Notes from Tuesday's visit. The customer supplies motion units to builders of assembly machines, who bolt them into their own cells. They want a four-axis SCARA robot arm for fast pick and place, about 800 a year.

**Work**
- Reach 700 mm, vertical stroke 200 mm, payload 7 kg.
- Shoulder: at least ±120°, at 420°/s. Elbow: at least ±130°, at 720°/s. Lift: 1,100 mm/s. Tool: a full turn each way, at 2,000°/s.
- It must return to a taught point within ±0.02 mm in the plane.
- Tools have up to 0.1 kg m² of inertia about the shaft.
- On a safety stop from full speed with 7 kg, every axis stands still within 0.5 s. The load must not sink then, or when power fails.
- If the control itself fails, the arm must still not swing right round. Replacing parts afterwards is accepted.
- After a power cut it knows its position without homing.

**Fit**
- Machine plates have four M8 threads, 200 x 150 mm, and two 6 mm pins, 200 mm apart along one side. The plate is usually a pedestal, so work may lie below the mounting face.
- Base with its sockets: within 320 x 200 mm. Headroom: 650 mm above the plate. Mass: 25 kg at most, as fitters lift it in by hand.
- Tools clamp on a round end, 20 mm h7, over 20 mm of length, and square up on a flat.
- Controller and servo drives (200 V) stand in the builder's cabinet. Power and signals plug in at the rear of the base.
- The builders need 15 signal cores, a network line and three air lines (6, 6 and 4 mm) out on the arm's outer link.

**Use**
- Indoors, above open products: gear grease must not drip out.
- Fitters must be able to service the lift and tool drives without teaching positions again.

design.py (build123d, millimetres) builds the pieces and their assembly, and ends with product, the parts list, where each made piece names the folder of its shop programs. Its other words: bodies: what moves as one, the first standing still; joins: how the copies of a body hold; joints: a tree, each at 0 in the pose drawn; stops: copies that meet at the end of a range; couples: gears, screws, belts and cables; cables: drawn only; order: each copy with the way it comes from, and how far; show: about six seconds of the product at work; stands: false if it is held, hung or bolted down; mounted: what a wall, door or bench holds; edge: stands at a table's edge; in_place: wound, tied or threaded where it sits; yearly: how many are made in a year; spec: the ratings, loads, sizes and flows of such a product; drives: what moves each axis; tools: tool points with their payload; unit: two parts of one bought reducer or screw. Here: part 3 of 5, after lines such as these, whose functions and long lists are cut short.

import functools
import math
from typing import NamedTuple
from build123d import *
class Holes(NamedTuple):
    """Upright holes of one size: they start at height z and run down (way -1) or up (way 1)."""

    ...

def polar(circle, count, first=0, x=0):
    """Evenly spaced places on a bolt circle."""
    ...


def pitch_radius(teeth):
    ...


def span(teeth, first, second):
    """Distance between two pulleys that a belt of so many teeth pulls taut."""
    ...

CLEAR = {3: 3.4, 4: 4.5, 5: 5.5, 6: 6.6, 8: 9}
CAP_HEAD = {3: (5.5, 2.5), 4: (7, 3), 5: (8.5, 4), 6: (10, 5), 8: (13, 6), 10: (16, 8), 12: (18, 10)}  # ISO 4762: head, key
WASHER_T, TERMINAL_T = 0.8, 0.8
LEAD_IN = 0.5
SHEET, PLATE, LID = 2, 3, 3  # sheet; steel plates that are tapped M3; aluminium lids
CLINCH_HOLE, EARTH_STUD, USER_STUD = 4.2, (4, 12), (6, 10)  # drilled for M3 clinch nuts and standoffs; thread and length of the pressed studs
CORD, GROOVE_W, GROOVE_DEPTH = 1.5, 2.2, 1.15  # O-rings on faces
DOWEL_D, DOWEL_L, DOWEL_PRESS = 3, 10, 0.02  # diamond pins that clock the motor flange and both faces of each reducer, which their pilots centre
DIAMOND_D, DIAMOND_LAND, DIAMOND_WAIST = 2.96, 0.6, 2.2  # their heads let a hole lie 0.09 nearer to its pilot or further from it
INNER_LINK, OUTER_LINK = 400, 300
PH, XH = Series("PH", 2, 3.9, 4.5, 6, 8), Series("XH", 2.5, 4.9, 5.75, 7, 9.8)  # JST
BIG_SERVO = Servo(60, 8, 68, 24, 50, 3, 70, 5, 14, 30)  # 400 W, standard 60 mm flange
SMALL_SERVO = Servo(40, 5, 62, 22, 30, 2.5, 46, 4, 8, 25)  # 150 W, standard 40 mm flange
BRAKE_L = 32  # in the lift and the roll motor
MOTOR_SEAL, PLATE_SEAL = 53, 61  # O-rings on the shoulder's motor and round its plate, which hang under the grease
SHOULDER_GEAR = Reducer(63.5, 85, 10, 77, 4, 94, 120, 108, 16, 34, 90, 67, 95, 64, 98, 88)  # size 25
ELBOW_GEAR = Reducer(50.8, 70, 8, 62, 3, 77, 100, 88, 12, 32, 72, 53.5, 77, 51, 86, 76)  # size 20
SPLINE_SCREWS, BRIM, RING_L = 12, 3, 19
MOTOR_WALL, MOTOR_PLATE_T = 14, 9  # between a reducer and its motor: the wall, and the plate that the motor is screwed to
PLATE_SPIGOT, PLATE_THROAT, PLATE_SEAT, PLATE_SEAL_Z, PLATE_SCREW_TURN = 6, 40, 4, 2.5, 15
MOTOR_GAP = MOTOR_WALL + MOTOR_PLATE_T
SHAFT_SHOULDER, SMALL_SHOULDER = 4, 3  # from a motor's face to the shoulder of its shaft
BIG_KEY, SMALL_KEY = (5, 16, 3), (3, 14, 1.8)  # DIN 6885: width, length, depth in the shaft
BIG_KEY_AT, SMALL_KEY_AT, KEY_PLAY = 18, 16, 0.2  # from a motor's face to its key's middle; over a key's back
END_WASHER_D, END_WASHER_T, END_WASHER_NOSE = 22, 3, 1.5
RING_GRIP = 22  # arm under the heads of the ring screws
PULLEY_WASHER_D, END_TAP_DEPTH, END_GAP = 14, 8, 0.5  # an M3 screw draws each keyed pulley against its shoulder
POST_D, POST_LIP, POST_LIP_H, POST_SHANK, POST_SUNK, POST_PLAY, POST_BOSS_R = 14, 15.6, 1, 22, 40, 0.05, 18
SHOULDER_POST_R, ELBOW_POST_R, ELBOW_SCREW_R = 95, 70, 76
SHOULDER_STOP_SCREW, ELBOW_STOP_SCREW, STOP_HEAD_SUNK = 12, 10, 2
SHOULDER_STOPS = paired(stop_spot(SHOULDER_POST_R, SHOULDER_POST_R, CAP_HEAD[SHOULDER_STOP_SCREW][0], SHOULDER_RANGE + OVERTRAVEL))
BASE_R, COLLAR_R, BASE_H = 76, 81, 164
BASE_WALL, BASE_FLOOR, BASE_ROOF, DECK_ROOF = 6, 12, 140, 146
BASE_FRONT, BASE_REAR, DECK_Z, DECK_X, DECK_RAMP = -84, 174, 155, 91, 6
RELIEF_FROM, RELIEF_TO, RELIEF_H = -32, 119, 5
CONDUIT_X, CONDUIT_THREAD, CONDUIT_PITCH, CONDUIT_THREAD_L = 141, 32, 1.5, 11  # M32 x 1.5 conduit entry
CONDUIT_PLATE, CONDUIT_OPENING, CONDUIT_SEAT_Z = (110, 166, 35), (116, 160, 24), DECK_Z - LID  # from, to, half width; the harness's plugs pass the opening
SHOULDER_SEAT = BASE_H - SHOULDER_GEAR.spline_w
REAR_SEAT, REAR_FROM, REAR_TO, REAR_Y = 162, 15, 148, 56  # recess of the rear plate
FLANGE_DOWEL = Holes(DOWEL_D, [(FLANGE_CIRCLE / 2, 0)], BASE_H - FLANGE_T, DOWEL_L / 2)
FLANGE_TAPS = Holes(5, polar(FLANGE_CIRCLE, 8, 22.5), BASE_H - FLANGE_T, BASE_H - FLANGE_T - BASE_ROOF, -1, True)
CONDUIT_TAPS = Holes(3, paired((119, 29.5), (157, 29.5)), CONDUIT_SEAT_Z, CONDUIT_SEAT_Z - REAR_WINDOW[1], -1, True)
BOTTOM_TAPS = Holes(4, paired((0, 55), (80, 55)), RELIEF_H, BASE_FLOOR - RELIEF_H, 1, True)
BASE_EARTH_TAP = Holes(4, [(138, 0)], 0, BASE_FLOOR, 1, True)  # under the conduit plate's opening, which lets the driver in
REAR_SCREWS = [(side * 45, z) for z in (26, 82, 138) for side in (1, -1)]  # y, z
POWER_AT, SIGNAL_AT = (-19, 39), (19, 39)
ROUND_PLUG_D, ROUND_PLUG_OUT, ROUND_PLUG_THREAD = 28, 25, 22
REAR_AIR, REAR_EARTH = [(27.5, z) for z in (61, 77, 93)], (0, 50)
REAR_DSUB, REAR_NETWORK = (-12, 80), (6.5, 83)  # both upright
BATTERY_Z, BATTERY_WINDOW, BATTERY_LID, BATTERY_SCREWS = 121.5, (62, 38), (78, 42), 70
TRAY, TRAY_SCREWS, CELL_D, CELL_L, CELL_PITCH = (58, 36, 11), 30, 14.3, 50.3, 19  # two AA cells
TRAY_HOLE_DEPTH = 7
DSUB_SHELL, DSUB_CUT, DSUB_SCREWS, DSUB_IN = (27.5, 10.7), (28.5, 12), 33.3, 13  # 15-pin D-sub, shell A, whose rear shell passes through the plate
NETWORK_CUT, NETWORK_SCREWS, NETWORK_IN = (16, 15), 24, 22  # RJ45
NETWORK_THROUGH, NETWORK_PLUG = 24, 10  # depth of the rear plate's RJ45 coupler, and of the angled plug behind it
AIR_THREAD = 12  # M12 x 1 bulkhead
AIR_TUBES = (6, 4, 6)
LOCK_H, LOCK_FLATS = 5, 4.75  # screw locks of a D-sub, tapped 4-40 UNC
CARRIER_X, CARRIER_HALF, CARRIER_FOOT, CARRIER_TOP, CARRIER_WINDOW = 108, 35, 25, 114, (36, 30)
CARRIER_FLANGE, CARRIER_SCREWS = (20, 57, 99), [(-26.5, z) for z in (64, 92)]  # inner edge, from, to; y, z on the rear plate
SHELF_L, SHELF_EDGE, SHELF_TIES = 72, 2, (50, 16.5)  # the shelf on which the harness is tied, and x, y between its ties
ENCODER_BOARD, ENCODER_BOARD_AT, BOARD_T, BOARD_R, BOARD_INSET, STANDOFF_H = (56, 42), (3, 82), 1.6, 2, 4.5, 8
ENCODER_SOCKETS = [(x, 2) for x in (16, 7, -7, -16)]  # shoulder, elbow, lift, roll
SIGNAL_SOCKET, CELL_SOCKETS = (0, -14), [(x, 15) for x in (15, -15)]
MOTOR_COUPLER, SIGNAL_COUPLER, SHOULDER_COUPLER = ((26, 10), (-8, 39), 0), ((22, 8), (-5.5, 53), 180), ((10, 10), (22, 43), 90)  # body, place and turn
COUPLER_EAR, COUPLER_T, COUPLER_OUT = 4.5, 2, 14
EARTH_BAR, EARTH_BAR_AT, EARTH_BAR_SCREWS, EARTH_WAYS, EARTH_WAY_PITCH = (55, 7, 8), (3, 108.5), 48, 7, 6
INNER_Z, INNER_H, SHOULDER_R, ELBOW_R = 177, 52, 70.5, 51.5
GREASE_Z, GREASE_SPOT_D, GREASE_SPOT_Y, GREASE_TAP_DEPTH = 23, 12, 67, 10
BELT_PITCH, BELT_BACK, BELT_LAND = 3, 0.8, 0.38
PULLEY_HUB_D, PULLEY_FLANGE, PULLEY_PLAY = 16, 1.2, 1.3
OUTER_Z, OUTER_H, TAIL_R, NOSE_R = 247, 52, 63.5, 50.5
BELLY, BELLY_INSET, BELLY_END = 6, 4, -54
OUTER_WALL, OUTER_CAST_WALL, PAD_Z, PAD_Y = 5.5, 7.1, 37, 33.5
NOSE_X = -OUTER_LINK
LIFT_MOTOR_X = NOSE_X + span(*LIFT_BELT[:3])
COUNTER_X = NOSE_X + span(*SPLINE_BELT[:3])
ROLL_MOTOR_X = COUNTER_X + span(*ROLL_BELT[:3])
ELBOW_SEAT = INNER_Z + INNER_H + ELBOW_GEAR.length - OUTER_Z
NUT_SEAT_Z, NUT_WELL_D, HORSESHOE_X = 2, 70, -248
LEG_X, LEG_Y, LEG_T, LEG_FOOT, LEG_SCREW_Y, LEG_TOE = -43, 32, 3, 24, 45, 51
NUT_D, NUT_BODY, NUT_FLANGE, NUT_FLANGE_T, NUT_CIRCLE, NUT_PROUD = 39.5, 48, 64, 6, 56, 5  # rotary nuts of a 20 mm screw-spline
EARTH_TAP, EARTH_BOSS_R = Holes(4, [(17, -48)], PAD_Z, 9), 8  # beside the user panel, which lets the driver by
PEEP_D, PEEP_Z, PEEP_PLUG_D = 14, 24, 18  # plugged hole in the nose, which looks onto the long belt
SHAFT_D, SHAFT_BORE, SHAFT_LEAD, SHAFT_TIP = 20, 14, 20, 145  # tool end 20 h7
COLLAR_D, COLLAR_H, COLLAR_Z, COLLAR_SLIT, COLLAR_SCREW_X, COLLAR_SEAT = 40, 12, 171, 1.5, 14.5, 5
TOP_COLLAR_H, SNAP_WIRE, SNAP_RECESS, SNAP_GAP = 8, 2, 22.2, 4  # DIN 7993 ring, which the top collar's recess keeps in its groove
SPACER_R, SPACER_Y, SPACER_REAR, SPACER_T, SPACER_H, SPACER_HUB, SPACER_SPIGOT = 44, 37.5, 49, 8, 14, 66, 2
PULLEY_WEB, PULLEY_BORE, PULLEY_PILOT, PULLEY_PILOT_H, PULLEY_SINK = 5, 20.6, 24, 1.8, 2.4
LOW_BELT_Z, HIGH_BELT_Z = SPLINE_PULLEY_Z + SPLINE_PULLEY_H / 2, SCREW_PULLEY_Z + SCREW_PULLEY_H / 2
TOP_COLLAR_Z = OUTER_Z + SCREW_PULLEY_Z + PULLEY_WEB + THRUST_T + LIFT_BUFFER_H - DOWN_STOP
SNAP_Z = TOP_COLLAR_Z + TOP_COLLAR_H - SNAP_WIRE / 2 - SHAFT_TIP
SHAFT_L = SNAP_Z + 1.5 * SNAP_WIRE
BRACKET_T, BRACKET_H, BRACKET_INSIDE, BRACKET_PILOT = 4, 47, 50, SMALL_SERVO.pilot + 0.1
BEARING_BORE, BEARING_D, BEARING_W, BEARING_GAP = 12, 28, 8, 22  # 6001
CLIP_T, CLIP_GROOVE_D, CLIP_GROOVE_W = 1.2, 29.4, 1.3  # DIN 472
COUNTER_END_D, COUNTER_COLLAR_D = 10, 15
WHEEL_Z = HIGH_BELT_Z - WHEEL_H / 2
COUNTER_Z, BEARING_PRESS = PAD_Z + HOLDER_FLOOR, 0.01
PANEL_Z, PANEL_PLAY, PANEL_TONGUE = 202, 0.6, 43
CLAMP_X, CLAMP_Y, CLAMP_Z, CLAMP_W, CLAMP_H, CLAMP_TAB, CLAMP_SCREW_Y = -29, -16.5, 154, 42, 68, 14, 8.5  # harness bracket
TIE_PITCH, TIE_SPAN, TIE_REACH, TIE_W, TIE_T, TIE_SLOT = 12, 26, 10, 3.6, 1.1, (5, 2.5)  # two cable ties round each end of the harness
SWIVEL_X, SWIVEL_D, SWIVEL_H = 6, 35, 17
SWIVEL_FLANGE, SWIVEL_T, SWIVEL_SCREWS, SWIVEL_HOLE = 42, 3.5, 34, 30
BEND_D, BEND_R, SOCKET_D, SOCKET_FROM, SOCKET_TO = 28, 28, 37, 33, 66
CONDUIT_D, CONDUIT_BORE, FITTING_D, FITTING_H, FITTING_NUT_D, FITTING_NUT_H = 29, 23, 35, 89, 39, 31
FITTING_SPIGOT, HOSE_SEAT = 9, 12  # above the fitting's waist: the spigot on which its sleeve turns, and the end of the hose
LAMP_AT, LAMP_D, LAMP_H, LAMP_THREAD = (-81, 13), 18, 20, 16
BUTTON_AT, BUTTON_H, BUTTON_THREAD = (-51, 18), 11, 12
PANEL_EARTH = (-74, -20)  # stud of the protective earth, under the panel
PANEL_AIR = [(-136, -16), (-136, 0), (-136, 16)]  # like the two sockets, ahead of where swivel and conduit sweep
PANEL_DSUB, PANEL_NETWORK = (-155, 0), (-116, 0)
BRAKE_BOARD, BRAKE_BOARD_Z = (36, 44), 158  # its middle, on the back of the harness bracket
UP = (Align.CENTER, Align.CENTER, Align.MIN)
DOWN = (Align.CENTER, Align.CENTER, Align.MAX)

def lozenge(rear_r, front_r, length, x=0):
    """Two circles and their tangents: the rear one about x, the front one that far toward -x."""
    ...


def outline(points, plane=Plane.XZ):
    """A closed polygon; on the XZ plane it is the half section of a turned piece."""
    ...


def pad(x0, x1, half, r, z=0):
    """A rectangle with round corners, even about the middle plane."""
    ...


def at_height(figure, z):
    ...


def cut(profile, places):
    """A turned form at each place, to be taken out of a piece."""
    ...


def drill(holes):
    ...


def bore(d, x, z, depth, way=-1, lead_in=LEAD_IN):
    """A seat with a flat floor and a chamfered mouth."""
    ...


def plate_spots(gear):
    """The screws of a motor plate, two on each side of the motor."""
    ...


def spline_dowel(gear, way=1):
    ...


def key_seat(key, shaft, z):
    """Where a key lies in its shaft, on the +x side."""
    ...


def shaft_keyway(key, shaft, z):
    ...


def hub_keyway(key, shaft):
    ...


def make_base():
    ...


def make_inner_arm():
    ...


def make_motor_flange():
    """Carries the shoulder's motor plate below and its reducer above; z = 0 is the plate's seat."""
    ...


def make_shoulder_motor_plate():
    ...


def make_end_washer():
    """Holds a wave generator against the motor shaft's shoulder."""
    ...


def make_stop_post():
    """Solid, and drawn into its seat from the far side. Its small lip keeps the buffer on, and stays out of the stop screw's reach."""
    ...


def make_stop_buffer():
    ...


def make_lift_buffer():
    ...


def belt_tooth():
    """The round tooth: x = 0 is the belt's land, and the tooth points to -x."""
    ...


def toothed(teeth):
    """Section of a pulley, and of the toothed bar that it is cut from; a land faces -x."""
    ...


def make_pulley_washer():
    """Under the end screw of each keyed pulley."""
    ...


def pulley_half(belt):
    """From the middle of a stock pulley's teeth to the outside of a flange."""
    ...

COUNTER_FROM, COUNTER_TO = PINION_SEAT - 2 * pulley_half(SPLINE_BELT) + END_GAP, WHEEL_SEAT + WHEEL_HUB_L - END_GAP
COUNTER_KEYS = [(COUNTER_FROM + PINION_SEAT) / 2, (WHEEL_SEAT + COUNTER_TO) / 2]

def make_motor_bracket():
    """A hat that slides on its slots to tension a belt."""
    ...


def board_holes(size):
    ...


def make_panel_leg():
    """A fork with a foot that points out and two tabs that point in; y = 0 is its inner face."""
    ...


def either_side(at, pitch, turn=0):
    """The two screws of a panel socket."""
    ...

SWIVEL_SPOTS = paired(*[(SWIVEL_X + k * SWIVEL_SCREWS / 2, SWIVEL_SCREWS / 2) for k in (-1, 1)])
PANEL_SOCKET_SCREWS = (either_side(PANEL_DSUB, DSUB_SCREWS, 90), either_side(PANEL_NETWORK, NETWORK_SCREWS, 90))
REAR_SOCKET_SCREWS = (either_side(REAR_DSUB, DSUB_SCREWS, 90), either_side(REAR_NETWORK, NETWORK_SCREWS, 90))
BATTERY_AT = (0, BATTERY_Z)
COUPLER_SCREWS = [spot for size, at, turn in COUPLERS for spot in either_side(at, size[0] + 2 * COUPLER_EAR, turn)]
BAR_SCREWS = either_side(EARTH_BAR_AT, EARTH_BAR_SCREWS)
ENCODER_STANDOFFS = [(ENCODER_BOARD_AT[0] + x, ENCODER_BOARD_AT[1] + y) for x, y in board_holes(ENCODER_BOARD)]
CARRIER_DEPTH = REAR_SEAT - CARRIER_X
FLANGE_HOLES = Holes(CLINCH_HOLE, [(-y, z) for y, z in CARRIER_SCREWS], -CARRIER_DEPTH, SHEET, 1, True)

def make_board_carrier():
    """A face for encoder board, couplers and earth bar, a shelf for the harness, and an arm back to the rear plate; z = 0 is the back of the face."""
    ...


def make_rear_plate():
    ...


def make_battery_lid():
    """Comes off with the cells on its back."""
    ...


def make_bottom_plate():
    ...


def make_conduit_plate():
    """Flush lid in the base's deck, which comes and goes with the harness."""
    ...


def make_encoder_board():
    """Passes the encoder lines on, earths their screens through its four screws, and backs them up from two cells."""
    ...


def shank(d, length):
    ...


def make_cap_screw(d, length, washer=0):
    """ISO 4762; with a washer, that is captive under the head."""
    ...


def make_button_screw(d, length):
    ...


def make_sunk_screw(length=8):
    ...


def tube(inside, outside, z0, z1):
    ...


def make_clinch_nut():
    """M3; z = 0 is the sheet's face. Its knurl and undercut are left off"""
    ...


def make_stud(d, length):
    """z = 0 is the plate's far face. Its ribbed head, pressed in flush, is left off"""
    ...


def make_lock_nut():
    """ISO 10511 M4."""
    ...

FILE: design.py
def make_dome_nut():
    """DIN 1587 M6."""
    with BuildPart() as nut:
        with BuildSketch():
            RegularPolygon(5, 6, major_radius=False)
        extrude(amount=4.8)
        Cylinder(4.75, 12, align=UP)
        fillet(nut.edges().group_by(Axis.Z)[-1], 4.5)
        Cylinder(3, 7.2, align=UP, mode=Mode.SUBTRACT)
    return nut.part


def make_screw_lock():
    """Holds a D-sub to its plate, and takes a jack screw of the plug."""
    with BuildPart() as lock:
        with BuildSketch():
            RegularPolygon(LOCK_FLATS / 2, 6, major_radius=False)
        extrude(amount=LOCK_H)
        revolve(outline([(0, 0), (1.5, 0), *shank(3, LOCK_H)]), Axis.Z)
        bore(2.85, 0, LOCK_H, LOCK_H - 1, lead_in=0.2)
    return lock.part


def make_cable_tie():
    """Through two slots of a sheet and round the harness; y = 0 is the sheet's face."""
    with BuildSketch(Plane.YZ) as loop:
        for more, mode in ((TIE_T, Mode.ADD), (0, Mode.SUBTRACT)):
            with BuildSketch(mode=Mode.PRIVATE) as figure:
                with Locations((-SHEET - more, 0)):
                    Rectangle(TIE_REACH + SHEET + 2 * more, TIE_SPAN + 2 * more, align=(Align.MIN, Align.CENTER))
                fillet(figure.vertices().group_by(Axis.X)[-1], 1.5 + more)
            add(figure.sketch, mode=mode)
    with BuildPart() as tie:
        extrude(loop.sketch, TIE_W / 2, both=True)
        with Locations((0, TIE_REACH / 2 - 1, TIE_SPAN / 2)):
            Box(TIE_W + 2.4, 6, 4, align=UP)  # head
    return tie.part


def make_o_ring(inside):
    with BuildPart() as ring:
        Torus((inside + CORD) / 2, CORD / 2)
    return ring.part


def make_key(size):
    width, length, _ = size
    with BuildPart() as key:
        with BuildSketch():
            SlotOverall(length, width)
        extrude(amount=width)
        chamfer(key.faces().sort_by(Axis.Z)[0].edges() + key.faces().sort_by(Axis.Z)[-1].edges(), 0.06 * width)
    return key.part


def make_dowel():
    """A round shank below z = 0 and a diamond head above, which bears only on its two lands toward +y and -y."""
    shank_r, head_r, half, c = (DOWEL_D + DOWEL_PRESS) / 2, DIAMOND_D / 2, DOWEL_L / 2, 0.1 * DOWEL_D
    x = DIAMOND_LAND / 2
    y = math.sqrt(head_r**2 - x**2)
    with BuildPart() as pin:
        revolve(outline([(0, -half), (shank_r - c, -half), (shank_r, c - half), (shank_r, 0), (head_r, 0), (head_r, half - LEAD_IN), (head_r - LEAD_IN, half), (0, half)]), Axis.Z)
        with BuildSketch():
            with PolarLocations(0, 2):
                add(outline([(DIAMOND_WAIST / 2, 0), (x, y), (DOWEL_D, DOWEL_D), (DOWEL_D, -DOWEL_D), (x, -y)], Plane.XY))
        extrude(amount=half, mode=Mode.SUBTRACT)
    return pin.part


def make_snap_ring():
    gap = math.degrees(2 * math.asin(SNAP_GAP / SHAFT_D))
    with BuildPart() as ring:
        Torus(SHAFT_D / 2, SNAP_WIRE / 2, major_angle=360 - gap, rotation=(0, 0, gap / 2))
    return ring.part


def make_peep_plug():
    """z = 0 is the underside of its head; its shank is 0.2 fuller than the hole."""
    head, full = PEEP_PLUG_D / 2, PEEP_D / 2 + 0.1
    with BuildPart() as plug_:
        revolve(outline([(0, 1.2), (head - 1, 1.2), (head, 0.5), (head, 0), (full, 0), (full, -5), (full - 0.6, -7), (full - 2, -7), (full - 2, -1), (0, -1)]), Axis.Z)
    return plug_.part


def motor_plan(servo):
    """A servo's square body, with its corners grooved for the screws."""
    groove = CAP_HEAD[servo.screw][0] + 2.4
    with BuildSketch() as plan:
        Rectangle(servo.frame, servo.frame)
        with PolarLocations(servo.circle / 2 + 10, 4, 45):
            SlotCenterToCenter(20, groove, mode=Mode.SUBTRACT)
    return plan.sketch


def motor_outlet(servo, z, side):
    """Where a lead leaves a motor's plug, and which way."""
    if servo is BIG_SERVO:
        return (servo.frame / 2 + 6, 9 * side, z), (0, 0, -1)
    return (servo.frame / 2 + 10, 6 * side, z + 10), (1, 0, 0)


def motor_plug(servo, z, side):
    big = servo is BIG_SERVO
    with Locations((servo.frame / 2 - 1, (9 if big else 6) * side, z + (0 if big else 2))):
        Box(13 if big else 11, 14 if big else 10, 20 if big else 16, align=(Align.MIN, Align.CENTER, Align.MIN))


def make_motor_case(servo):
    """z = 0 is the mounting face; the shaft points to +z."""
    with BuildPart() as case:
        extrude(pad(-servo.frame / 2, servo.frame / 2, servo.frame / 2, 4), -servo.flange)
        extrude(motor_plan(servo), servo.length, dir=(0, 0, -1))
        revolve(outline([(0, 0), (servo.pilot / 2 - 0.01, 0), (servo.pilot / 2 - 0.01, servo.pilot_h - 0.4), (servo.pilot / 2 - 0.4, servo.pilot_h), (0, servo.pilot_h)]), Axis.Z)
        motor_plug(servo, -servo.length, 1)
        drill(Holes(CLEAR[servo.screw], polar(servo.circle, 4, 45), 0, servo.flange))
        bore(servo.frame - 8, 0, -10, servo.length - 18, lead_in=0)
        bore(servo.shaft + 3.06, 0, servo.pilot_h, servo.length + servo.pilot_h, lead_in=0)
    return case.part


def make_motor_stator(servo):
    return tube(servo.frame / 2 + 1, servo.frame - 8, 10 - servo.length, -12)


def shaft_thread(servo):
    return Holes(5, [(0, 0)], servo.shaft_l, 14) if servo is BIG_SERVO else Holes(3, [(0, 0)], servo.shaft_l, END_TAP_DEPTH)

def make_motor_rotor(servo, brake=0):
    big = servo is BIG_SERVO
    r, journal, magnets, shoulder = servo.shaft / 2 - 0.005, servo.shaft / 2 + 1.5, servo.frame / 4, SHAFT_SHOULDER if big else SMALL_SHOULDER
    end = -servo.length - brake - 8
    with BuildPart() as rotor:
        revolve(outline([(0, servo.shaft_l), (r - LEAD_IN, servo.shaft_l), (r, servo.shaft_l - LEAD_IN), (r, shoulder), (journal, shoulder), (journal, -10.1), (magnets, -10.1),
                         (magnets, 8.1 - servo.length), (journal, 8.1 - servo.length), (journal, end), (0, end)]), Axis.Z)
        if brake:
            add(tube(0.1, servo.frame - 14, -servo.length - 9, -servo.length - 6))  # friction disc
        shaft_keyway(BIG_KEY if big else SMALL_KEY, servo.shaft, BIG_KEY_AT if big else SMALL_KEY_AT)
        drill(shaft_thread(servo))
    return rotor.part


def make_motor_brake(servo):
    with BuildPart() as brake:
        extrude(at_height(motor_plan(servo), -servo.length), BRAKE_L, dir=(0, 0, -1))
        motor_plug(servo, -servo.length - BRAKE_L + 4, 1)
        bore(servo.shaft + 4, 0, -servo.length, BRAKE_L, lead_in=0)
        bore(servo.frame - 12, 0, -servo.length - 5.8, 3.4, lead_in=0)
    return brake.part


def make_motor_encoder(servo, brake=0):
    top = -servo.length - brake
    with BuildPart() as encoder:
        extrude(at_height(motor_plan(servo), top), servo.encoder, dir=(0, 0, -1))
        motor_plug(servo, top - servo.encoder, -1)
        bore(servo.shaft + 4, 0, top, 9, lead_in=0)
    return encoder.part


def raceway(gear):
    """Lower end of the outer ring, and the rollers' radius, height and half diagonal."""
    low = gear.length - BRIM - RING_L
    return low, gear.race_d / 2, low + 11.5, 0.035 * gear.race_d


def make_circular_spline(gear):
    """z = 0 is the face toward the motor."""
    inside, outside = gear.teeth_d / 2 + 0.1, gear.spline_d / 2 - 0.01
    with BuildPart() as spline:
        revolve(outline([(inside, 0), (outside - 0.4, 0), (outside, 0.4), (outside, gear.spline_w), (inside, gear.spline_w)]), Axis.Z)
        drill(Holes(CLEAR[gear.spline_screw], polar(gear.spline_circle, SPLINE_SCREWS), 0, gear.spline_w, 1, True))
        drill(Holes(DOWEL_D, spline_dowel(gear), 0, gear.spline_w, 1, True))
    return spline.part


def make_inner_ring(gear):
    low, r, z, v = raceway(gear)
    inside, land, top = gear.teeth_d / 2 + 1.2, gear.spline_d / 2 - 0.1, gear.length - BRIM - 1
    with BuildPart() as ring:
        revolve(outline([(inside, gear.spline_w), (land, gear.spline_w), (land, low + 5), (r - 0.2, low + 5), (r - 0.2, z - v + 0.2), (r - v, z), (r - 0.2, z + v - 0.2), (r - 0.2, top), (inside, top)]), Axis.Z)
        drill(Holes(gear.spline_screw, polar(gear.spline_circle, SPLINE_SCREWS), gear.spline_w, 9, 1))
    return ring.part


def make_outer_ring(gear):
    low, r, z, v = raceway(gear)
    outside, top = gear.ring_d / 2, gear.length - BRIM
    with BuildPart() as ring:
        revolve(outline([(r + 0.2, low), (outside - 0.6, low), (outside, low + 0.6), (outside, top), (r + 0.2, top), (r + 0.2, z + v - 0.2), (r + v, z), (r + 0.2, z - v + 0.2)]), Axis.Z)
        drill(Holes(4, ring_spots(gear), top, 12))
        drill(Holes(DOWEL_D, polar(gear.ring_circle, 1), top, DOWEL_L / 2))
    return ring.part


def ring_spots(gear):
    return polar(gear.ring_circle, gear.ring_screws, 180 / gear.ring_screws)


def make_rollers(gear):
    """The row of crossed rollers, drawn as one ring."""
    _, r, z, v = raceway(gear)
    with BuildPart() as rollers:
        revolve(outline([(r - v + 0.05, z), (r, z - v + 0.03), (r + v - 0.01, z), (r, z + v - 0.03)]), Axis.Z)
    return rollers.part


def make_lip_seal(gear):
    low, r, _, _ = raceway(gear)
    land = gear.spline_d / 2 - 0.1
    with BuildPart() as seal:
        revolve(outline([(land, low + 3), (land + 1.2, low + 0.5), (r + 0.2, low + 0.5), (r + 0.2, low + 4.5), (r - 0.8, low + 4.5), (r - 0.8, low + 1.8), (land + 1.6, low + 1.8), (land + 0.8, low + 4), (land, low + 4)]), Axis.Z)
    return seal.part


def make_flexspline(gear):
    teeth, top, pilot, outside = gear.teeth_d / 2, gear.length - BRIM, gear.pilot / 2 - 0.01, gear.ring_d / 2
    with BuildPart() as hat:
        revolve(outline([(teeth - 0.8, 1), (teeth, 1), (teeth, top + 0.4), (pilot - 3, top + 0.4), (pilot - 3, top), (outside, top), (outside, gear.length), (pilot, gear.length),
                         (pilot, gear.length + 2.1), (pilot - 0.4, gear.length + 2.5), (pilot - 3, gear.length + 2.5), (pilot - 3, top + 1.2), (teeth - 0.8, top + 1.2)]), Axis.Z)
        drill(Holes(CLEAR[4], ring_spots(gear), gear.length, BRIM, -1, True))
        drill(Holes(DOWEL_D, polar(gear.ring_circle, 1), gear.length, BRIM, -1, True))
    return hat.part


HUB_END = BIG_SERVO.shaft_l + END_WASHER_NOSE + END_GAP - MOTOR_GAP


def make_wave_generator(gear):
    """The oval cam and its ball bearing are drawn as one round disc."""
    hole, hub, cam, start = BIG_SERVO.shaft / 2, 12, gear.teeth_d / 2 - 0.85, SHAFT_SHOULDER - MOTOR_GAP
    with BuildPart() as generator:
        revolve(outline([(hole, start), (hub, start), (hub, 3), (cam - 8, 3), (cam - 8, 1), (cam, 1), (cam, gear.spline_w), (cam - 8, gear.spline_w), (cam - 8, gear.spline_w - 2), (hub, gear.spline_w - 2), (hub, HUB_END), (hole, HUB_END)]), Axis.Z)
        hub_keyway(BIG_KEY, BIG_SERVO.shaft)
    return generator.part


SPLINE_GROOVE_R, SPLINE_GROOVE_AT = 1.5, SHAFT_D / 2 + 0.5
BALL_GROOVE_R, BALL_GROOVE_AT, BALL_GROOVE_START = 1.7, SHAFT_D / 2 + 0.6, 3
TOOL_FLAT = (10, 10, 1)  # from the tip, long, deep


def make_shaft():
    """Hollow screw-spline with a right-hand ball groove and four straight ones; z = 0 is the tool end."""
    r, c = SHAFT_D / 2 - 0.005, LEAD_IN
    turn = Helix(SHAFT_LEAD, SHAFT_LEAD, BALL_GROOVE_AT)
    with BuildPart() as groove:
        with BuildSketch(Plane.XZ):
            with Locations((BALL_GROOVE_AT, 0)):
                Circle(BALL_GROOVE_R)
        sweep(path=turn, is_frenet=True)
    with BuildPart() as shaft:
        revolve(outline([(SHAFT_BORE / 2, 0), (r - c, 0), (r, c), (r, SHAFT_L - c), (r - c, SHAFT_L), (SHAFT_BORE / 2, SHAFT_L)]), Axis.Z)
        with PolarLocations(SPLINE_GROOVE_AT, 4):
            Cylinder(SPLINE_GROOVE_R, SHAFT_L, rotation=(0, 0, 0), align=UP, mode=Mode.SUBTRACT)
        with Locations(*[(0, 0, BALL_GROOVE_START + k * SHAFT_LEAD) for k in range(int(SHAFT_L / SHAFT_LEAD))]):
            add(groove.part, mode=Mode.SUBTRACT)
        with Locations((0, SHAFT_D / 2 - TOOL_FLAT[2] - 0.2, TOOL_FLAT[0])):
            Box(SHAFT_D, 4, TOOL_FLAT[1], align=(Align.CENTER, Align.MIN, Align.MIN), mode=Mode.SUBTRACT)
        with Locations((0, 0, SNAP_Z)):
            Torus(SHAFT_D / 2 + 0.1, SNAP_WIRE / 2 + 0.1, mode=Mode.SUBTRACT)
    return shaft.part


def ball_rows(ring_l, r, grow):
    """The two ball rows of a rotary nut's bearing, as ridges in a half section, from the top down."""
    return [point for z in (NUT_FLANGE_T - 5, NUT_FLANGE_T - ring_l + 5) for point in ((r, z + 2 + grow), (NUT_D / 2 + 2 + grow, z), (r, z - 2 - grow))]


def make_nut_ring(ring_l):
    """The flanged outer ring of a rotary nut; z = 0 is the flange's seat."""
    inside, body, low = NUT_D / 2 + 0.2, NUT_BODY / 2 - 0.01, NUT_FLANGE_T - ring_l
    with BuildPart() as ring:
        revolve(outline([(inside, low), (body - LEAD_IN, low), (body, low + LEAD_IN), (body, 0), (NUT_FLANGE / 2, 0), (NUT_FLANGE / 2, NUT_FLANGE_T), (inside, NUT_FLANGE_T), *ball_rows(ring_l, inside, 0.05)]), Axis.Z)
        drill(Holes(CLEAR[4], polar(NUT_CIRCLE, 6, 30), NUT_FLANGE_T, NUT_FLANGE_T))
    return ring.part


def make_rotary_nut(length, ring_l, proud, circle, splined):
    top, inside, r = NUT_FLANGE_T + proud, SHAFT_D / 2 + 0.02, NUT_D / 2
    with BuildPart() as nut:
        revolve(outline([(inside, top - length), (inside, top), (r, top), *ball_rows(ring_l, r, 0), (r, top - length + 1), (r - 1, top - length)]), Axis.Z)
        if splined:  # its rows of balls run in the straight grooves
            with Locations((0, 0, top - length)), PolarLocations(SPLINE_GROOVE_AT, 4):
                Cylinder(SPLINE_GROOVE_R - 0.03, length, align=UP)
        bore(PULLEY_PILOT, 0, top, PULLEY_PILOT_H + 0.2, lead_in=0)
        drill(Holes(4, polar(circle, 4, 45), top, 9))
    return nut.part


def make_stock_pulley(belt, hole, hub=None):
    """The flanged, keyed pulley that drives a belt; z = 0 is the middle of its teeth, and a hub runs between the two heights given."""
    half, flange = pulley_half(belt), pitch_radius(belt[1]) + 1.6
    with BuildPart() as pulley:
        extrude(toothed(belt[1]), half - PULLEY_FLANGE, both=True)
        with Locations((0, 0, half - PULLEY_FLANGE), (0, 0, -half)):
            Cylinder(flange, PULLEY_FLANGE, align=UP)
        if hub:
            with Locations((0, 0, hub[0])):
                Cylinder(PULLEY_HUB_D / 2, hub[1] - hub[0], align=UP)
        Cylinder(hole / 2, 100, mode=Mode.SUBTRACT)
        hub_keyway(SMALL_KEY, hole)
    return pulley.part


MOTOR_HUB = [PAD_Z + BRACKET_H - z - HIGH_BELT_Z for z in (SMALL_SERVO.shaft_l + END_GAP, SMALL_SHOULDER)]  # from past the shaft's end up to its shoulder


def make_belt(belt):
    """Round its large pulley at the origin and its small one on +x; z = 0 is its middle."""
    teeth, small, large, width = belt
    r1, r2, c = pitch_radius(large), pitch_radius(small), span(teeth, small, large)
    a = math.asin((r1 - r2) / c)
    wrap, run, tooth = r1 * (math.pi / 2 + a), c * math.cos(a), belt_tooth()

    def on_land(s, side):
        """So far along the pitch line from its -x end."""
        if s < wrap:
            x, r, turn, along = 0, r1, math.pi - s / r1, 0
        elif s < wrap + run:
            x, r, turn, along = 0, r1, math.pi / 2 - a, s - wrap
        else:
            x, r, turn, along = c, r2, (teeth * BELT_PITCH / 2 - s) / r2, 0
        return Pos(x, 0) * Rot(0, 0, side * math.degrees(turn)) * Pos(r - BELT_LAND, -side * along)

    with BuildPart() as band_:
        with BuildSketch():
            add(lozenge(r2 + BELT_BACK, r1 + BELT_BACK, c, c))
            add(lozenge(r2 - BELT_LAND, r1 - BELT_LAND, c, c), mode=Mode.SUBTRACT)
            with Locations(*[on_land((k + 0.5) * BELT_PITCH, side) for k in range(teeth // 2) for side in (1, -1)]):
                add(tooth)
        extrude(amount=width / 2, both=True)
    return band_.part


def make_bearing_ring(outer):
    return tube(17.7, BEARING_D, 0, BEARING_W) if outer else tube(BEARING_BORE, 17.1, 0, BEARING_W)


def make_circlip():
    with BuildPart() as clip:
        with BuildSketch():
            Circle(CLIP_GROOVE_D / 2)
            with Locations((0, -0.6)):
                Circle(CLIP_GROOVE_D / 2 - 2.3, mode=Mode.SUBTRACT)
            with Locations((4.5, -11.3), (-4.5, -11.3)):
                Circle(2.3)
                Circle(1, mode=Mode.SUBTRACT)
            Rectangle(5.4, CLIP_GROOVE_D, align=(Align.CENTER, Align.MAX), mode=Mode.SUBTRACT)
        extrude(amount=CLIP_T)
    return clip.part


FITTING_WAIST = FITTING_H - FITTING_NUT_H


def make_base_fitting():
    """Fixed half of the straight, swivelling conduit fitting; z = 0 is its seat."""
    inside, thread, body, r, waist = CONDUIT_BORE / 2, CONDUIT_THREAD / 2, FITTING_D / 2, BEND_D / 2, FITTING_WAIST
    with BuildPart() as fitting:
        revolve(outline([(inside, -CONDUIT_THREAD_L), (thread - 1, -CONDUIT_THREAD_L), (thread, 1 - CONDUIT_THREAD_L), (thread, 0), (body, 0), (body, waist - 6), (body - 1, waist - 5), (body - 1, waist - 1),
                         (r, waist - 1), (r, waist + 3), (r + 1, waist + 3), (r + 1, waist + 6), (r, waist + 6), (r, waist + FITTING_SPIGOT), (inside, waist + FITTING_SPIGOT)]), Axis.Z)
    return fitting.part


def make_fitting_sleeve():
    """Grips the hose, and turns all round on the fitting's collared spigot, so that the shoulder doesn't wring the hose."""
    inside, seat, hose, body, nut, waist = CONDUIT_BORE / 2, BEND_D / 2 + 0.05, CONDUIT_D / 2 + 0.3, FITTING_D / 2, FITTING_NUT_D / 2, FITTING_WAIST
    with BuildPart() as sleeve:
        revolve(outline([(seat, waist - 0.9), (body - 1, waist - 0.9), (nut, waist + 1), (nut, FITTING_H - 1), (nut - 1, FITTING_H), (hose, FITTING_H), (hose, waist + HOSE_SEAT), (inside, waist + HOSE_SEAT),
                         (inside, waist + FITTING_SPIGOT + 0.1), (seat, waist + FITTING_SPIGOT + 0.1), (seat, waist + 6.1), (seat + 1.1, waist + 6.1), (seat + 1.1, waist + 2.9), (seat, waist + 2.9)]), Axis.Z)
    return sleeve.part


def make_swivel_socket():
    """Flanged half of the swivel elbow; z = 0 is the panel's face."""
    seat = BEND_D / 2 + 0.05
    with BuildPart() as socket:
        extrude(pad(-SWIVEL_FLANGE / 2, SWIVEL_FLANGE / 2, SWIVEL_FLANGE / 2, 4), SWIVEL_T)
        Cylinder(SWIVEL_D / 2, SWIVEL_H, align=UP)
        Cylinder(SWIVEL_HOLE / 2 - 0.3, PLATE, align=DOWN)
        revolve(outline([(0, -PLATE), (CONDUIT_BORE / 2, -PLATE), (CONDUIT_BORE / 2, SWIVEL_T), (seat, SWIVEL_T), (seat, 6.9), (seat + 1.1, 6.9), (seat + 1.1, 10.1), (seat, 10.1), (seat, SWIVEL_H), (0, SWIVEL_H)]), Axis.Z, mode=Mode.SUBTRACT)
        drill(Holes(CLEAR[3], [(x - SWIVEL_X, y) for x, y in SWIVEL_SPOTS], SWIVEL_T, SWIVEL_T))
    return socket.part


def make_swivel_elbow():
    inside, r, level = CONDUIT_BORE / 2, BEND_D / 2, SWIVEL_H + BEND_R
    with BuildPart() as elbow:
        revolve(outline([(inside, SWIVEL_T + 0.1), (r, SWIVEL_T + 0.1), (r, 7), (r + 1, 7), (r + 1, 10), (r, 10), (r, SWIVEL_H), (inside, SWIVEL_H)]), Axis.Z)
        with BuildSketch(Plane.XY.offset(SWIVEL_H)):
            Circle(r)
            Circle(inside, mode=Mode.SUBTRACT)
        revolve(axis=Axis((BEND_R, 0, SWIVEL_H), (0, 1, 0)), revolution_arc=90)
        sleeve = [(BEND_R, inside), (BEND_R, r), (SOCKET_FROM, r), (SOCKET_FROM, SOCKET_D / 2 - 1), (SOCKET_FROM + 1, SOCKET_D / 2), (SOCKET_TO - 1, SOCKET_D / 2), (SOCKET_TO, SOCKET_D / 2 - 1),
                  (SOCKET_TO, CONDUIT_D / 2 + 0.3), (SOCKET_FROM + 4, CONDUIT_D / 2 + 0.3), (SOCKET_FROM + 4, inside)]
        revolve(outline([(x, level + z) for x, z in sleeve]), Axis((0, 0, level), (1, 0, 0)))
    return elbow.part


def make_panel_nut(thread, flats):
    """Drawn behind a plate whose face is z = 0."""
    with BuildPart() as nut:
        with BuildSketch(Plane.XY.offset(-PLATE)):
            RegularPolygon(flats / 2, 6, major_radius=False)
            Circle(thread / 2, mode=Mode.SUBTRACT)
        extrude(amount=-thread / 4)
    return nut.part


CONDUIT_LOCK_D = 32  # thread diameter, major
CONDUIT_LOCK_AF = 36  # width across flats
CONDUIT_LOCK_H = 4  # height


def make_conduit_lock_nut():
    with BuildPart() as nut:
        with BuildSketch():
            RegularPolygon(CONDUIT_LOCK_AF / 2, 6, major_radius=False)
        extrude(amount=CONDUIT_LOCK_H)
        with Locations((0, 0, CONDUIT_LOCK_H / 2)):
            Cone(0.48 * CONDUIT_LOCK_AF + 1.73 * CONDUIT_LOCK_H, 0.48 * CONDUIT_LOCK_AF, CONDUIT_LOCK_H, mode=Mode.INTERSECT)  # the corners' bevel, 30 degrees
            Cylinder(CONDUIT_LOCK_D / 2, CONDUIT_LOCK_H, mode=Mode.SUBTRACT)  # thread, at its major diameter
    return nut.part


PANEL_PART_IN = 18  # how far lamp, button and round sockets reach behind their plate's face


def make_lamp():
    with BuildPart() as lamp:
        Cylinder(LAMP_D / 2, LAMP_H, align=UP)
        fillet(lamp.edges().group_by(Axis.Z)[-1], LAMP_D / 2 - 1)
        Cylinder(LAMP_THREAD / 2, PANEL_PART_IN, align=DOWN)
    return lamp.part


def make_release_button():
    with BuildPart() as button:
        Cylinder(4, BUTTON_H, align=UP)
        fillet(button.edges().group_by(Axis.Z)[-1], 2)
        Cylinder(7, 4, align=UP)
        Cylinder(BUTTON_THREAD / 2, PANEL_PART_IN, align=DOWN)
    return button.part


AIR_OUT, AIR_IN = 11, 14


def make_air_fitting(tube_d):
    with BuildPart() as fitting:
        with BuildSketch():
            RegularPolygon(7, 6, major_radius=False)
        extrude(amount=4)
        revolve(outline([(0, -AIR_IN), (AIR_THREAD / 2, -AIR_IN), (AIR_THREAD / 2, 0), (5.5, 4), (5.5, AIR_OUT - 3), (4, AIR_OUT - 3), (4, AIR_OUT - 1.2), (5, AIR_OUT - 1.2), (5, AIR_OUT), (0, AIR_OUT)]), Axis.Z)
        Cylinder(tube_d / 2, 100, mode=Mode.SUBTRACT)
    return fitting.part


def make_round_socket(outer, inner):
    """Two rings of pins round one that makes first: the protective earth, or the screen."""
    r, floor = ROUND_PLUG_D / 2, ROUND_PLUG_OUT - 9
    with BuildPart() as socket:
        revolve(outline([(0, -PANEL_PART_IN), (ROUND_PLUG_THREAD / 2, -PANEL_PART_IN), (ROUND_PLUG_THREAD / 2, 0), (r, 0), (r, ROUND_PLUG_OUT - 2), (r - 2, ROUND_PLUG_OUT), (r - 3.5, ROUND_PLUG_OUT), (r - 3.5, floor), (0, floor)]), Axis.Z)
        with Locations(*[(x, y, floor) for x, y in polar(16, outer, 90 + 180 / outer) + polar(8, inner, 90)]):
            Cylinder(0.6, 6, align=UP)
        with Locations((0, 0, floor)):
            Cylinder(0.8, 8, align=UP)
        with Locations((0, r - 3.5, floor)):
            Box(2, 2.4, 8, align=UP)  # key
    return socket.part


def make_coupler(size):
    """A flanged socket with its keyed, latched plug in it; z = 0 is the sheet's face."""
    width, height = size
    with BuildPart() as coupler:
        extrude(pad(-width / 2, width / 2, height / 2, 1), COUPLER_OUT, both=True)
        extrude(pad(-width / 2 - COUPLER_EAR - 3.5, width / 2 + COUPLER_EAR + 3.5, height / 2 + 1.5, 2), COUPLER_T)
        with Locations((0, -height / 2, COUPLER_T + 2)):
            Box(6, 4, COUPLER_OUT - COUPLER_T - 2, align=UP)  # latch
        drill(Holes(3.2, either_side((0, 0), width + 2 * COUPLER_EAR), COUPLER_T, COUPLER_T))
    return coupler.part


BAR_WAYS = [EARTH_WAY_PITCH * (k - (EARTH_WAYS - 1) / 2) for k in range(EARTH_WAYS)]


def make_earth_bar():
    """One wire to each cross hole; its clamping screws are drawn as one with it."""
    length, width, thick = EARTH_BAR
    with BuildPart() as bar:
        Box(length, width, thick, align=UP)
        with Locations(*[(x, 0, thick) for x in BAR_WAYS]):
            Cylinder(2.5, 2.5, align=UP)
        with Locations(*[Location((x, 0, thick / 2), (90, 0, 0)) for x in BAR_WAYS]):
            Cylinder(2, width, mode=Mode.SUBTRACT)
        drill(Holes(CLEAR[3], either_side((0, 0), EARTH_BAR_SCREWS), thick, thick))
    return bar.part


def make_dsub():
    with BuildPart() as socket:
        extrude(pad(-19.6, 19.6, 6.25, 1), 1)
        with BuildSketch() as shell:
            Trapezoid(25.2, 8.4, 80)
            fillet(shell.vertices(), 2)
        extrude(amount=7)
        extrude(pad(-DSUB_SHELL[0] / 2, DSUB_SHELL[0] / 2, DSUB_SHELL[1] / 2, 2), -DSUB_IN)
        drill(Holes(1.2, [(2.74 * (k - 3.5), -1.42) for k in range(8)] + [(2.74 * (k - 3), 1.42) for k in range(7)], 7, 4))
        drill(Holes(3.2, either_side((0, 0), DSUB_SCREWS), 1, 1))
    return socket.part


def make_network_socket(depth=NETWORK_IN):
    with BuildPart() as socket:
        extrude(pad(-15.5, 15.5, 9, 3), SHEET)
        extrude(pad(0.5 - NETWORK_CUT[0] / 2, NETWORK_CUT[0] / 2 - 0.5, NETWORK_CUT[1] / 2 - 0.5, 1), -depth)
        extrude(outline([(-5.9, -4.5), (5.9, -4.5), (5.9, 2.4), (2, 2.4), (2, 5), (-2, 5), (-2, 2.4), (-5.9, 2.4)], Plane.XY.offset(SHEET)), -14, mode=Mode.SUBTRACT)
        drill(Holes(3.2, either_side((0, 0), NETWORK_SCREWS), SHEET, SHEET))
    return socket.part


def make_network_coupler():
    """A jack at each end, with the harness's angled plug in the inner one."""
    with BuildPart() as coupler:
        add(make_network_socket(NETWORK_THROUGH))
        extrude(pad(-6, 6, NETWORK_CUT[1] / 2 - 0.5, 2, -NETWORK_THROUGH), -NETWORK_PLUG)
    return coupler.part


CELL_DEPTH, CELL_SPRING = 8.5, 4  # from the back of the tray to a cell's axis; fitted length of its contact spring
CONTACT_T, CONTACT_PRESS = 0.4, 0.03  # the contact strip


def make_cell():
    with BuildPart() as cell:
        revolve(outline([(0, 0), (6.75, 0), (CELL_D / 2, 0.5), (CELL_D / 2, CELL_L - 1.7), (6.75, CELL_L - 1.2), (2.55, CELL_L - 1.2), (2.55, CELL_L), (0, CELL_L)]), Axis.Z)
    return cell.part


CELL_PLACES = [Location(((CELL_SPRING - CELL_L) / 2, k * CELL_PITCH / 2, -CELL_DEPTH), (0, 90, 0)) for k in (-1, 1)]


def make_battery_tray():
    bay = CELL_D / 2 + 0.15
    with BuildPart() as tray:
        extrude(pad(-TRAY[0] / 2, TRAY[0] / 2, TRAY[1] / 2, 2), -TRAY[2])
        add(cut([(0, -CELL_SPRING), (bay, -CELL_SPRING), (bay, CELL_L), (0, CELL_L)], [Pos(0, 0, CELL_D / 2 - bay) * place for place in CELL_PLACES]), mode=Mode.SUBTRACT)
        add(make_cell_contact(CONTACT_T - CONTACT_PRESS), mode=Mode.SUBTRACT)
        drill(Holes(3, either_side((0, 0), TRAY_SCREWS), 0, TRAY_HOLE_DEPTH))
    return tray.part


def make_cell_contact(t=CONTACT_T):
    """The holder's common minus: a strip in its end wall with two conical springs, 9 long when free."""
    with BuildPart() as contact:
        with Locations((-(CELL_L + CELL_SPRING) / 2, 0, -TRAY[2])):
            Box(t, CELL_PITCH + 12, TRAY[2] - 3, align=(Align.MAX, Align.CENTER, Align.MIN))
        add(cut([(4.4, -CELL_SPRING), (5, -CELL_SPRING), (2.6, 0), (2, 0)], CELL_PLACES))
    return contact.part


def make_board_socket(pins, series=PH):
    """A header with its keyed plug, standing on the board."""
    length = series.pitch * (pins - 1) + series.end
    with BuildPart() as socket:
        Box(length, series.width, series.height, align=UP)
        Box(length - 0.1, series.width - 0.9, series.plugged, align=UP)
    return socket.part


TERMINAL_L = 12  # from a ring terminal's hole to the end of its barrel


def make_earth_terminal():
    with BuildPart() as terminal:
        with BuildSketch():
            Circle(4.25)
            Rectangle(8, 3.4, align=(Align.MIN, Align.CENTER))
            Circle(2.15, mode=Mode.SUBTRACT)
        extrude(amount=TERMINAL_T)
        with BuildSketch(Plane.YZ.offset(TERMINAL_L)):
            with Locations((0, 2.1)):
                Circle(2)
        extrude(amount=-5)
    return terminal.part


# Where the pieces stand
FLIP = Rot(180, 0, 0)
ARM1, ARM2 = Pos(0, 0, INNER_Z), Pos(-INNER_LINK, 0, OUTER_Z)
SHOULDER, ELBOW = Pos(0, 0, SHOULDER_SEAT), ARM2 * Pos(0, 0, ELBOW_SEAT) * FLIP  # the reducers
SHOULDER_MOTOR, ELBOW_MOTOR = SHOULDER * Pos(0, 0, -MOTOR_GAP), ELBOW * Pos(0, 0, -MOTOR_GAP)
NOSE, LIFT, COUNTER, ROLL = (ARM2 * Pos(x, 0, 0) for x in (NOSE_X, LIFT_MOTOR_X, COUNTER_X, ROLL_MOTOR_X))
LIFT_MOTOR, ROLL_MOTOR = (axis * Pos(0, 0, PAD_Z + BRACKET_H) * FLIP for axis in (LIFT, ROLL))
ROLL_CASE = ROLL_MOTOR * Rot(0, 0, 180)  # its plugs point to the nose and the elbow motor's to the tail, clear of the panel's legs
LIFT_PULLEY, ROLL_PULLEY = (axis * Pos(0, 0, HIGH_BELT_Z) for axis in (LIFT, ROLL))
PINION, WHEEL, SPINDLE = (COUNTER * Pos(0, 0, z) for z in (LOW_BELT_Z, WHEEL_Z, COUNTER_Z))
BEARINGS = [COUNTER * Pos(0, 0, COUNTER_Z + z) for z in (0, BEARING_W + BEARING_GAP)]
SPLINE_NUT, SCREW_NUT = NOSE * Pos(0, 0, NUT_SEAT_Z), NOSE * Pos(0, 0, PAD_Z + SPACER_H)
SHAFT_X = -INNER_LINK - OUTER_LINK
COLLAR, TOP_COLLAR = Pos(SHAFT_X, 0, COLLAR_Z), Pos(SHAFT_X, 0, TOP_COLLAR_Z)
KEYS = [*(motor * key_seat(SMALL_KEY, SMALL_SERVO.shaft, SMALL_KEY_AT) for motor in (LIFT_MOTOR, ROLL_MOTOR)), *(SPINDLE * key_seat(SMALL_KEY, COUNTER_END_D, z) for z in COUNTER_KEYS)]
PULLEY_ENDS = [*(pulley * Pos(0, 0, MOTOR_HUB[0]) * FLIP for pulley in (LIFT_PULLEY, ROLL_PULLEY)), SPINDLE * Pos(0, 0, COUNTER_FROM - END_GAP) * FLIP, SPINDLE * Pos(0, 0, COUNTER_TO + END_GAP)]
POSTS = [ARM1 * Pos(-SHOULDER_POST_R, 0, POST_SUNK) * FLIP, ARM2 * Pos(-ELBOW_POST_R, 0, POST_SUNK - BELLY) * FLIP]
LEGS = [ARM2 * Pos(LEG_X, LEG_Y, PAD_Z), ARM2 * Pos(LEG_X, -LEG_Y, PAD_Z) * Rot(0, 0, 180)]
PANEL_FACE = ARM2 * Pos(0, 0, PANEL_Z + PLATE)
SWIVEL = PANEL_FACE * Pos(SWIVEL_X, 0, 0)
REAR_FACE = Plane.YZ.offset(REAR_SEAT + PLATE).location
BATTERY = REAR_FACE * Pos(*BATTERY_AT)
FLOOR = Pos(0, 0, RELIEF_H - SHEET)
DECK = Pos(CONDUIT_X, 0, DECK_Z)
CARRIER = Plane((CARRIER_X, 0, 0), (0, -1, 0), (-1, 0, 0)).location
ENCODER_TOP = CARRIER * Pos(*ENCODER_BOARD_AT, STANDOFF_H + BOARD_T)
CLAMP = ARM2 * Pos(CLAMP_X, CLAMP_Y, PANEL_Z) * Rot(0, 0, 180)
TAIL = ARM2 * Pos(0, 0, PANEL_Z) * Rot(0, 0, -90)
BANDS = [Plane((*SHELF_TIES, CARRIER_FOOT + SHEET), (-1, 0, 0), (0, 1, 0)).location, CLAMP * Pos(0, 0, CLAMP_Z - PANEL_Z)]  # between the ties at each end of the harness
BRAKE_FOOT = CLAMP * Pos(0, 0, BRAKE_BOARD_Z - PANEL_Z) * Rot(90, 0, 0)
BRAKE_TOP = BRAKE_FOOT * Pos(0, 0, STANDOFF_H + BOARD_T)
STUDS = [REAR_FACE * Pos(*REAR_EARTH, -PLATE) * Rot(0, 0, -90) * FLIP, PANEL_FACE * Pos(*PANEL_EARTH, -PLATE) * FLIP]
EARTHS = [Pos(*BASE_EARTH_TAP.spots[0], BASE_FLOOR) * Rot(0, 0, -90), ARM2 * Pos(*EARTH_TAP.spots[0], EARTH_TAP.z) * Rot(0, 0, 180), *STUDS, STUDS[1] * Location((0, 0, TERMINAL_T), (0, 0, 50))]
GREASE_PORT = ARM1 * Location((0, -GREASE_SPOT_Y, GREASE_Z), (90, 0, 0))
ACROSS = Rot(0, 0, -90)


def at(frame, spots, z=0, flip=False):
    """Places in a frame; flipped, a screw there points along +z."""
    return [frame * Location((x, y, z), (180 * flip, 0, 0)) for x, y in spots]


def spline_screw_places(frame, gear):
    return at(frame, polar(gear.spline_circle, SPLINE_SCREWS), gear.spline_screw + 1 - MOTOR_WALL, True)


def dowel_place(frame, spots, z, flip=False):
    """A diamond pin is pressed in with its lands across the line to the pilot."""
    (x, y), = spots
    return frame * Location((x, y, z), (0, 0, math.degrees(math.atan2(y, x)))) * Rot(180 * flip, 0, 0)


def dowel_places(frame, gear):
    return [dowel_place(frame, spline_dowel(gear), 0), dowel_place(frame, polar(gear.ring_circle, 1), gear.length, True)]


def collar_screw_place(frame, height):
    return frame * Location((COLLAR_SCREW_X, -COLLAR_SEAT, height / 2), (90, 0, 0))


def motor_screw_places(frame, servo):
    return at(frame, polar(servo.circle, 4, 45), -servo.flange, True)


def ring_screw_places(frame, gear):
    return at(frame, ring_spots(gear), gear.length + RING_GRIP)


def coupler_place(which):
    return CARRIER * Location((*which[1], SHEET), (0, 0, which[2]))


def air_places(frame, spots, tube_d):
    return at(frame, [spot for spot, d in zip(spots, AIR_TUBES) if d == tube_d])


if __name__ == "__main__":
    cap, button = make_cap_screw, make_button_screw
    end_washer, key, post, buffer, lift_buffer = make_end_washer(), make_key(BIG_KEY), make_stop_post(), make_stop_buffer(), make_lift_buffer()
    dowel, pulley_key, pulley_washer, tie, screw_lock = make_dowel(), make_key(SMALL_KEY), make_pulley_washer(), make_cable_tie(), make_screw_lock()
    earth_stud, lock_nut = make_stud(*EARTH_STUD), make_lock_nut()
    bracket, leg, sunk_screw, standoff = make_motor_bracket(), make_panel_leg(), make_sunk_screw(), tube(3, CLINCH_HOLE, 0, STANDOFF_H)
    big_case, big_stator, big_rotor, big_encoder = (make(BIG_SERVO) for make in (make_motor_case, make_motor_stator, make_motor_rotor, make_motor_encoder))
    wide_air, narrow_air, air_nut, dsub = make_air_fitting(6), make_air_fitting(4), make_panel_nut(AIR_THREAD, 14), make_dsub()
    inner_race, outer_race, two_pins, seven_pins = make_bearing_ring(False), make_bearing_ring(True), make_board_socket(2), make_board_socket(7)
    cell, clinch_nut, terminal, socket_nut = make_cell(), make_clinch_nut(), make_earth_terminal(), make_panel_nut(ROUND_PLUG_THREAD, 26)
    sunk_seal = GROOVE_DEPTH - CORD / 2
    assembly = Compound(children=[
        Location((0, 0, 0)) * make_base(),  # Base
        FLOOR * make_bottom_plate(),  # Bottom plate
        *[p * button(4, 8) for p in at(FLOOR, BOTTOM_TAPS.spots, 0, True)],  # Bottom screw

        CARRIER * make_board_carrier(),  # Board carrier
        *[p * clinch_nut for p in at(CARRIER, FLANGE_HOLES.spots, SHEET - CARRIER_DEPTH) + at(CARRIER, COUPLER_SCREWS + BAR_SCREWS, 0, True)],  # Carrier nut
        *[p * button(3, 8) for p in at(REAR_FACE, CARRIER_SCREWS)],  # Carrier screw
        coupler_place(MOTOR_COUPLER) * make_coupler(MOTOR_COUPLER[0]),  # Motor coupler
        coupler_place(SIGNAL_COUPLER) * make_coupler(SIGNAL_COUPLER[0]),  # Signal coupler
        coupler_place(SHOULDER_COUPLER) * make_coupler(SHOULDER_COUPLER[0]),  # Shoulder coupler
        *[p * button(3, 6) for p in at(CARRIER, COUPLER_SCREWS, SHEET + COUPLER_T)],  # Coupler screw
        CARRIER * Pos(*EARTH_BAR_AT, SHEET) * make_earth_bar(),  # Earth bar
        *[p * button(3, 12) for p in at(CARRIER, BAR_SCREWS, SHEET + EARTH_BAR[2])],  # Bar screw
        *[p * standoff for p in at(CARRIER, ENCODER_STANDOFFS) + at(BRAKE_FOOT, board_holes(BRAKE_BOARD))],  # Standoff
        ENCODER_TOP * Pos(0, 0, -BOARD_T) * make_encoder_board(),  # Encoder board
        *[p * button(3, 6) for p in at(ENCODER_TOP, board_holes(ENCODER_BOARD)) + at(BRAKE_TOP, board_holes(BRAKE_BOARD))],  # Board screw
        *[p * ACROSS * seven_pins for p in at(ENCODER_TOP, ENCODER_SOCKETS)],  # Encoder header
        ENCODER_TOP * Pos(*SIGNAL_SOCKET) * make_board_socket(13),  # Signal header
        *[p * two_pins for p in at(ENCODER_TOP, CELL_SOCKETS)],  # Cell header
        REAR_FACE * Pos(0, 0, -PLATE) * make_rear_plate(),  # Rear plate
        *[p * button(4, 10) for p in at(REAR_FACE, REAR_SCREWS)],  # Rear screw
        REAR_FACE * Pos(*POWER_AT) * make_round_socket(9, 3),  # Power socket
        REAR_FACE * Pos(*SIGNAL_AT) * make_round_socket(12, 6),  # Signal socket
        *[p * socket_nut for p in at(REAR_FACE, [POWER_AT, SIGNAL_AT])],  # Socket nut
        *[p * wide_air for p in air_places(REAR_FACE, REAR_AIR, 6) + air_places(PANEL_FACE, PANEL_AIR, 6)],  # Air union 6
        *[p * narrow_air for p in air_places(REAR_FACE, REAR_AIR, 4) + air_places(PANEL_FACE, PANEL_AIR, 4)],  # Air union 4
        *[p * air_nut for p in at(REAR_FACE, REAR_AIR) + at(PANEL_FACE, PANEL_AIR)],  # Union nut
        *[p * ACROSS * dsub for p in (REAR_FACE * Pos(*REAR_DSUB), PANEL_FACE * Pos(*PANEL_DSUB))],  # User socket
        REAR_FACE * Pos(*REAR_NETWORK) * ACROSS * make_network_coupler(),  # Network coupler
        PANEL_FACE * Pos(*PANEL_NETWORK) * ACROSS * make_network_socket(),  # Network socket
        *[p * screw_lock for p in at(REAR_FACE, REAR_SOCKET_SCREWS[0], 1) + at(PANEL_FACE, PANEL_SOCKET_SCREWS[0], 1)],  # Screw lock
        *[p * button(3, 5) for p in at(REAR_FACE, REAR_SOCKET_SCREWS[1], SHEET) + at(PANEL_FACE, PANEL_SOCKET_SCREWS[1], SHEET)],  # Socket screw
        BATTERY * make_battery_lid(),  # Battery lid
        BATTERY * make_battery_tray(),  # Battery tray
        BATTERY * make_cell_contact(),  # Cell contact
        *[BATTERY * p * cell for p in CELL_PLACES],  # Cell
        *[p * button(3, 8) for p in at(BATTERY, either_side((0, 0), TRAY_SCREWS), SHEET)],  # Tray screw
        *[p * button(3, 5) for p in at(BATTERY, either_side((0, 0), BATTERY_SCREWS), SHEET)],  # Battery lid screw
        *[p * terminal for p in EARTHS],  # Earth terminal
        *[p * Pos(0, 0, TERMINAL_T) * button(4, 8) for p in EARTHS[:2]],  # Earth screw
        *[p * Pos(0, 0, -PLATE) * earth_stud for p in STUDS],  # Earth stud
        *[p * Pos(0, 0, TERMINAL_T) * lock_nut for p in (EARTHS[2], EARTHS[4])],  # Earth nut
        Pos(0, 0, CONDUIT_SEAT_Z) * make_conduit_plate(),  # Conduit plate
        *[p * sunk_screw for p in at(Pos(), CONDUIT_TAPS.spots, DECK_Z)],  # Conduit plate screw
        DECK * make_base_fitting(),  # Conduit fitting
        DECK * make_fitting_sleeve(),  # Conduit sleeve
        DECK * ACROSS * Pos(0, 0, -LID) * FLIP * make_conduit_lock_nut(),  # Conduit nut
        *[p * cap(SHOULDER_STOP_SCREW, 25) for p in at(Pos(), SHOULDER_STOPS, BASE_H - STOP_HEAD_SUNK)],  # Shoulder stop screw
        SHOULDER * Pos(0, 0, -MOTOR_WALL) * make_motor_flange(),  # Motor flange
        *[p * dowel for p in [dowel_place(Pos(), FLANGE_DOWEL.spots, FLANGE_DOWEL.z)] + dowel_places(SHOULDER, SHOULDER_GEAR) + dowel_places(ELBOW, ELBOW_GEAR)],  # Dowel
        *[p * cap(5, 16) for p in at(Pos(), FLANGE_TAPS.spots, BASE_H)],  # Flange screw
        SHOULDER_MOTOR * make_shoulder_motor_plate(),  # Shoulder motor plate
        *[p * cap(4, 16) for p in at(SHOULDER_MOTOR, plate_spots(SHOULDER_GEAR), 0, True)],  # Shoulder plate screw
        SHOULDER_MOTOR * Pos(0, 0, MOTOR_PLATE_T + PLATE_SEAL_Z) * make_o_ring(PLATE_SEAL),  # Plate O-ring
        SHOULDER_MOTOR * Pos(0, 0, sunk_seal) * make_o_ring(MOTOR_SEAL),  # Motor O-ring
        SHOULDER_MOTOR * big_case,  # Shoulder motor
        SHOULDER_MOTOR * big_stator,  # Shoulder stator
        SHOULDER_MOTOR * big_rotor,  # Shoulder rotor
        SHOULDER_MOTOR * big_encoder,  # Shoulder encoder
        *[p * cap(5, 16) for p in motor_screw_places(SHOULDER_MOTOR, BIG_SERVO)],  # Shoulder motor screw
        SHOULDER * make_circular_spline(SHOULDER_GEAR),  # Shoulder circular spline
        SHOULDER * make_inner_ring(SHOULDER_GEAR),  # Shoulder inner ring
        SHOULDER * make_rollers(SHOULDER_GEAR),  # Shoulder rollers
        SHOULDER * make_outer_ring(SHOULDER_GEAR),  # Shoulder outer ring
        SHOULDER * make_lip_seal(SHOULDER_GEAR),  # Shoulder lip seal
        SHOULDER * make_flexspline(SHOULDER_GEAR),  # Shoulder flexspline
        SHOULDER * make_wave_generator(SHOULDER_GEAR),  # Shoulder wave generator
        SHOULDER * Pos(0, 0, -sunk_seal) * make_o_ring(SHOULDER_GEAR.inner_seal),  # Shoulder inner O-ring
        SHOULDER * Pos(0, 0, SHOULDER_GEAR.length + sunk_seal) * make_o_ring(SHOULDER_GEAR.outer_seal),  # Shoulder outer O-ring
        *[p * cap(4, 25) for p in spline_screw_places(SHOULDER, SHOULDER_GEAR)],  # Shoulder spline screw
        *[p * cap(4, 35) for p in ring_screw_places(SHOULDER, SHOULDER_GEAR)],  # Shoulder ring screw
        *[p * key_seat(BIG_KEY, BIG_SERVO.shaft, BIG_KEY_AT) * key for p in (SHOULDER_MOTOR, ELBOW_MOTOR)],  # Key
        *[p * Pos(0, 0, HUB_END) * end_washer for p in (SHOULDER, ELBOW)],  # End washer
        *[p * Pos(0, 0, HUB_END + END_WASHER_T) * cap(5, 16) for p in (SHOULDER, ELBOW)],  # End screw
        ARM1 * make_inner_arm(),  # Inner arm
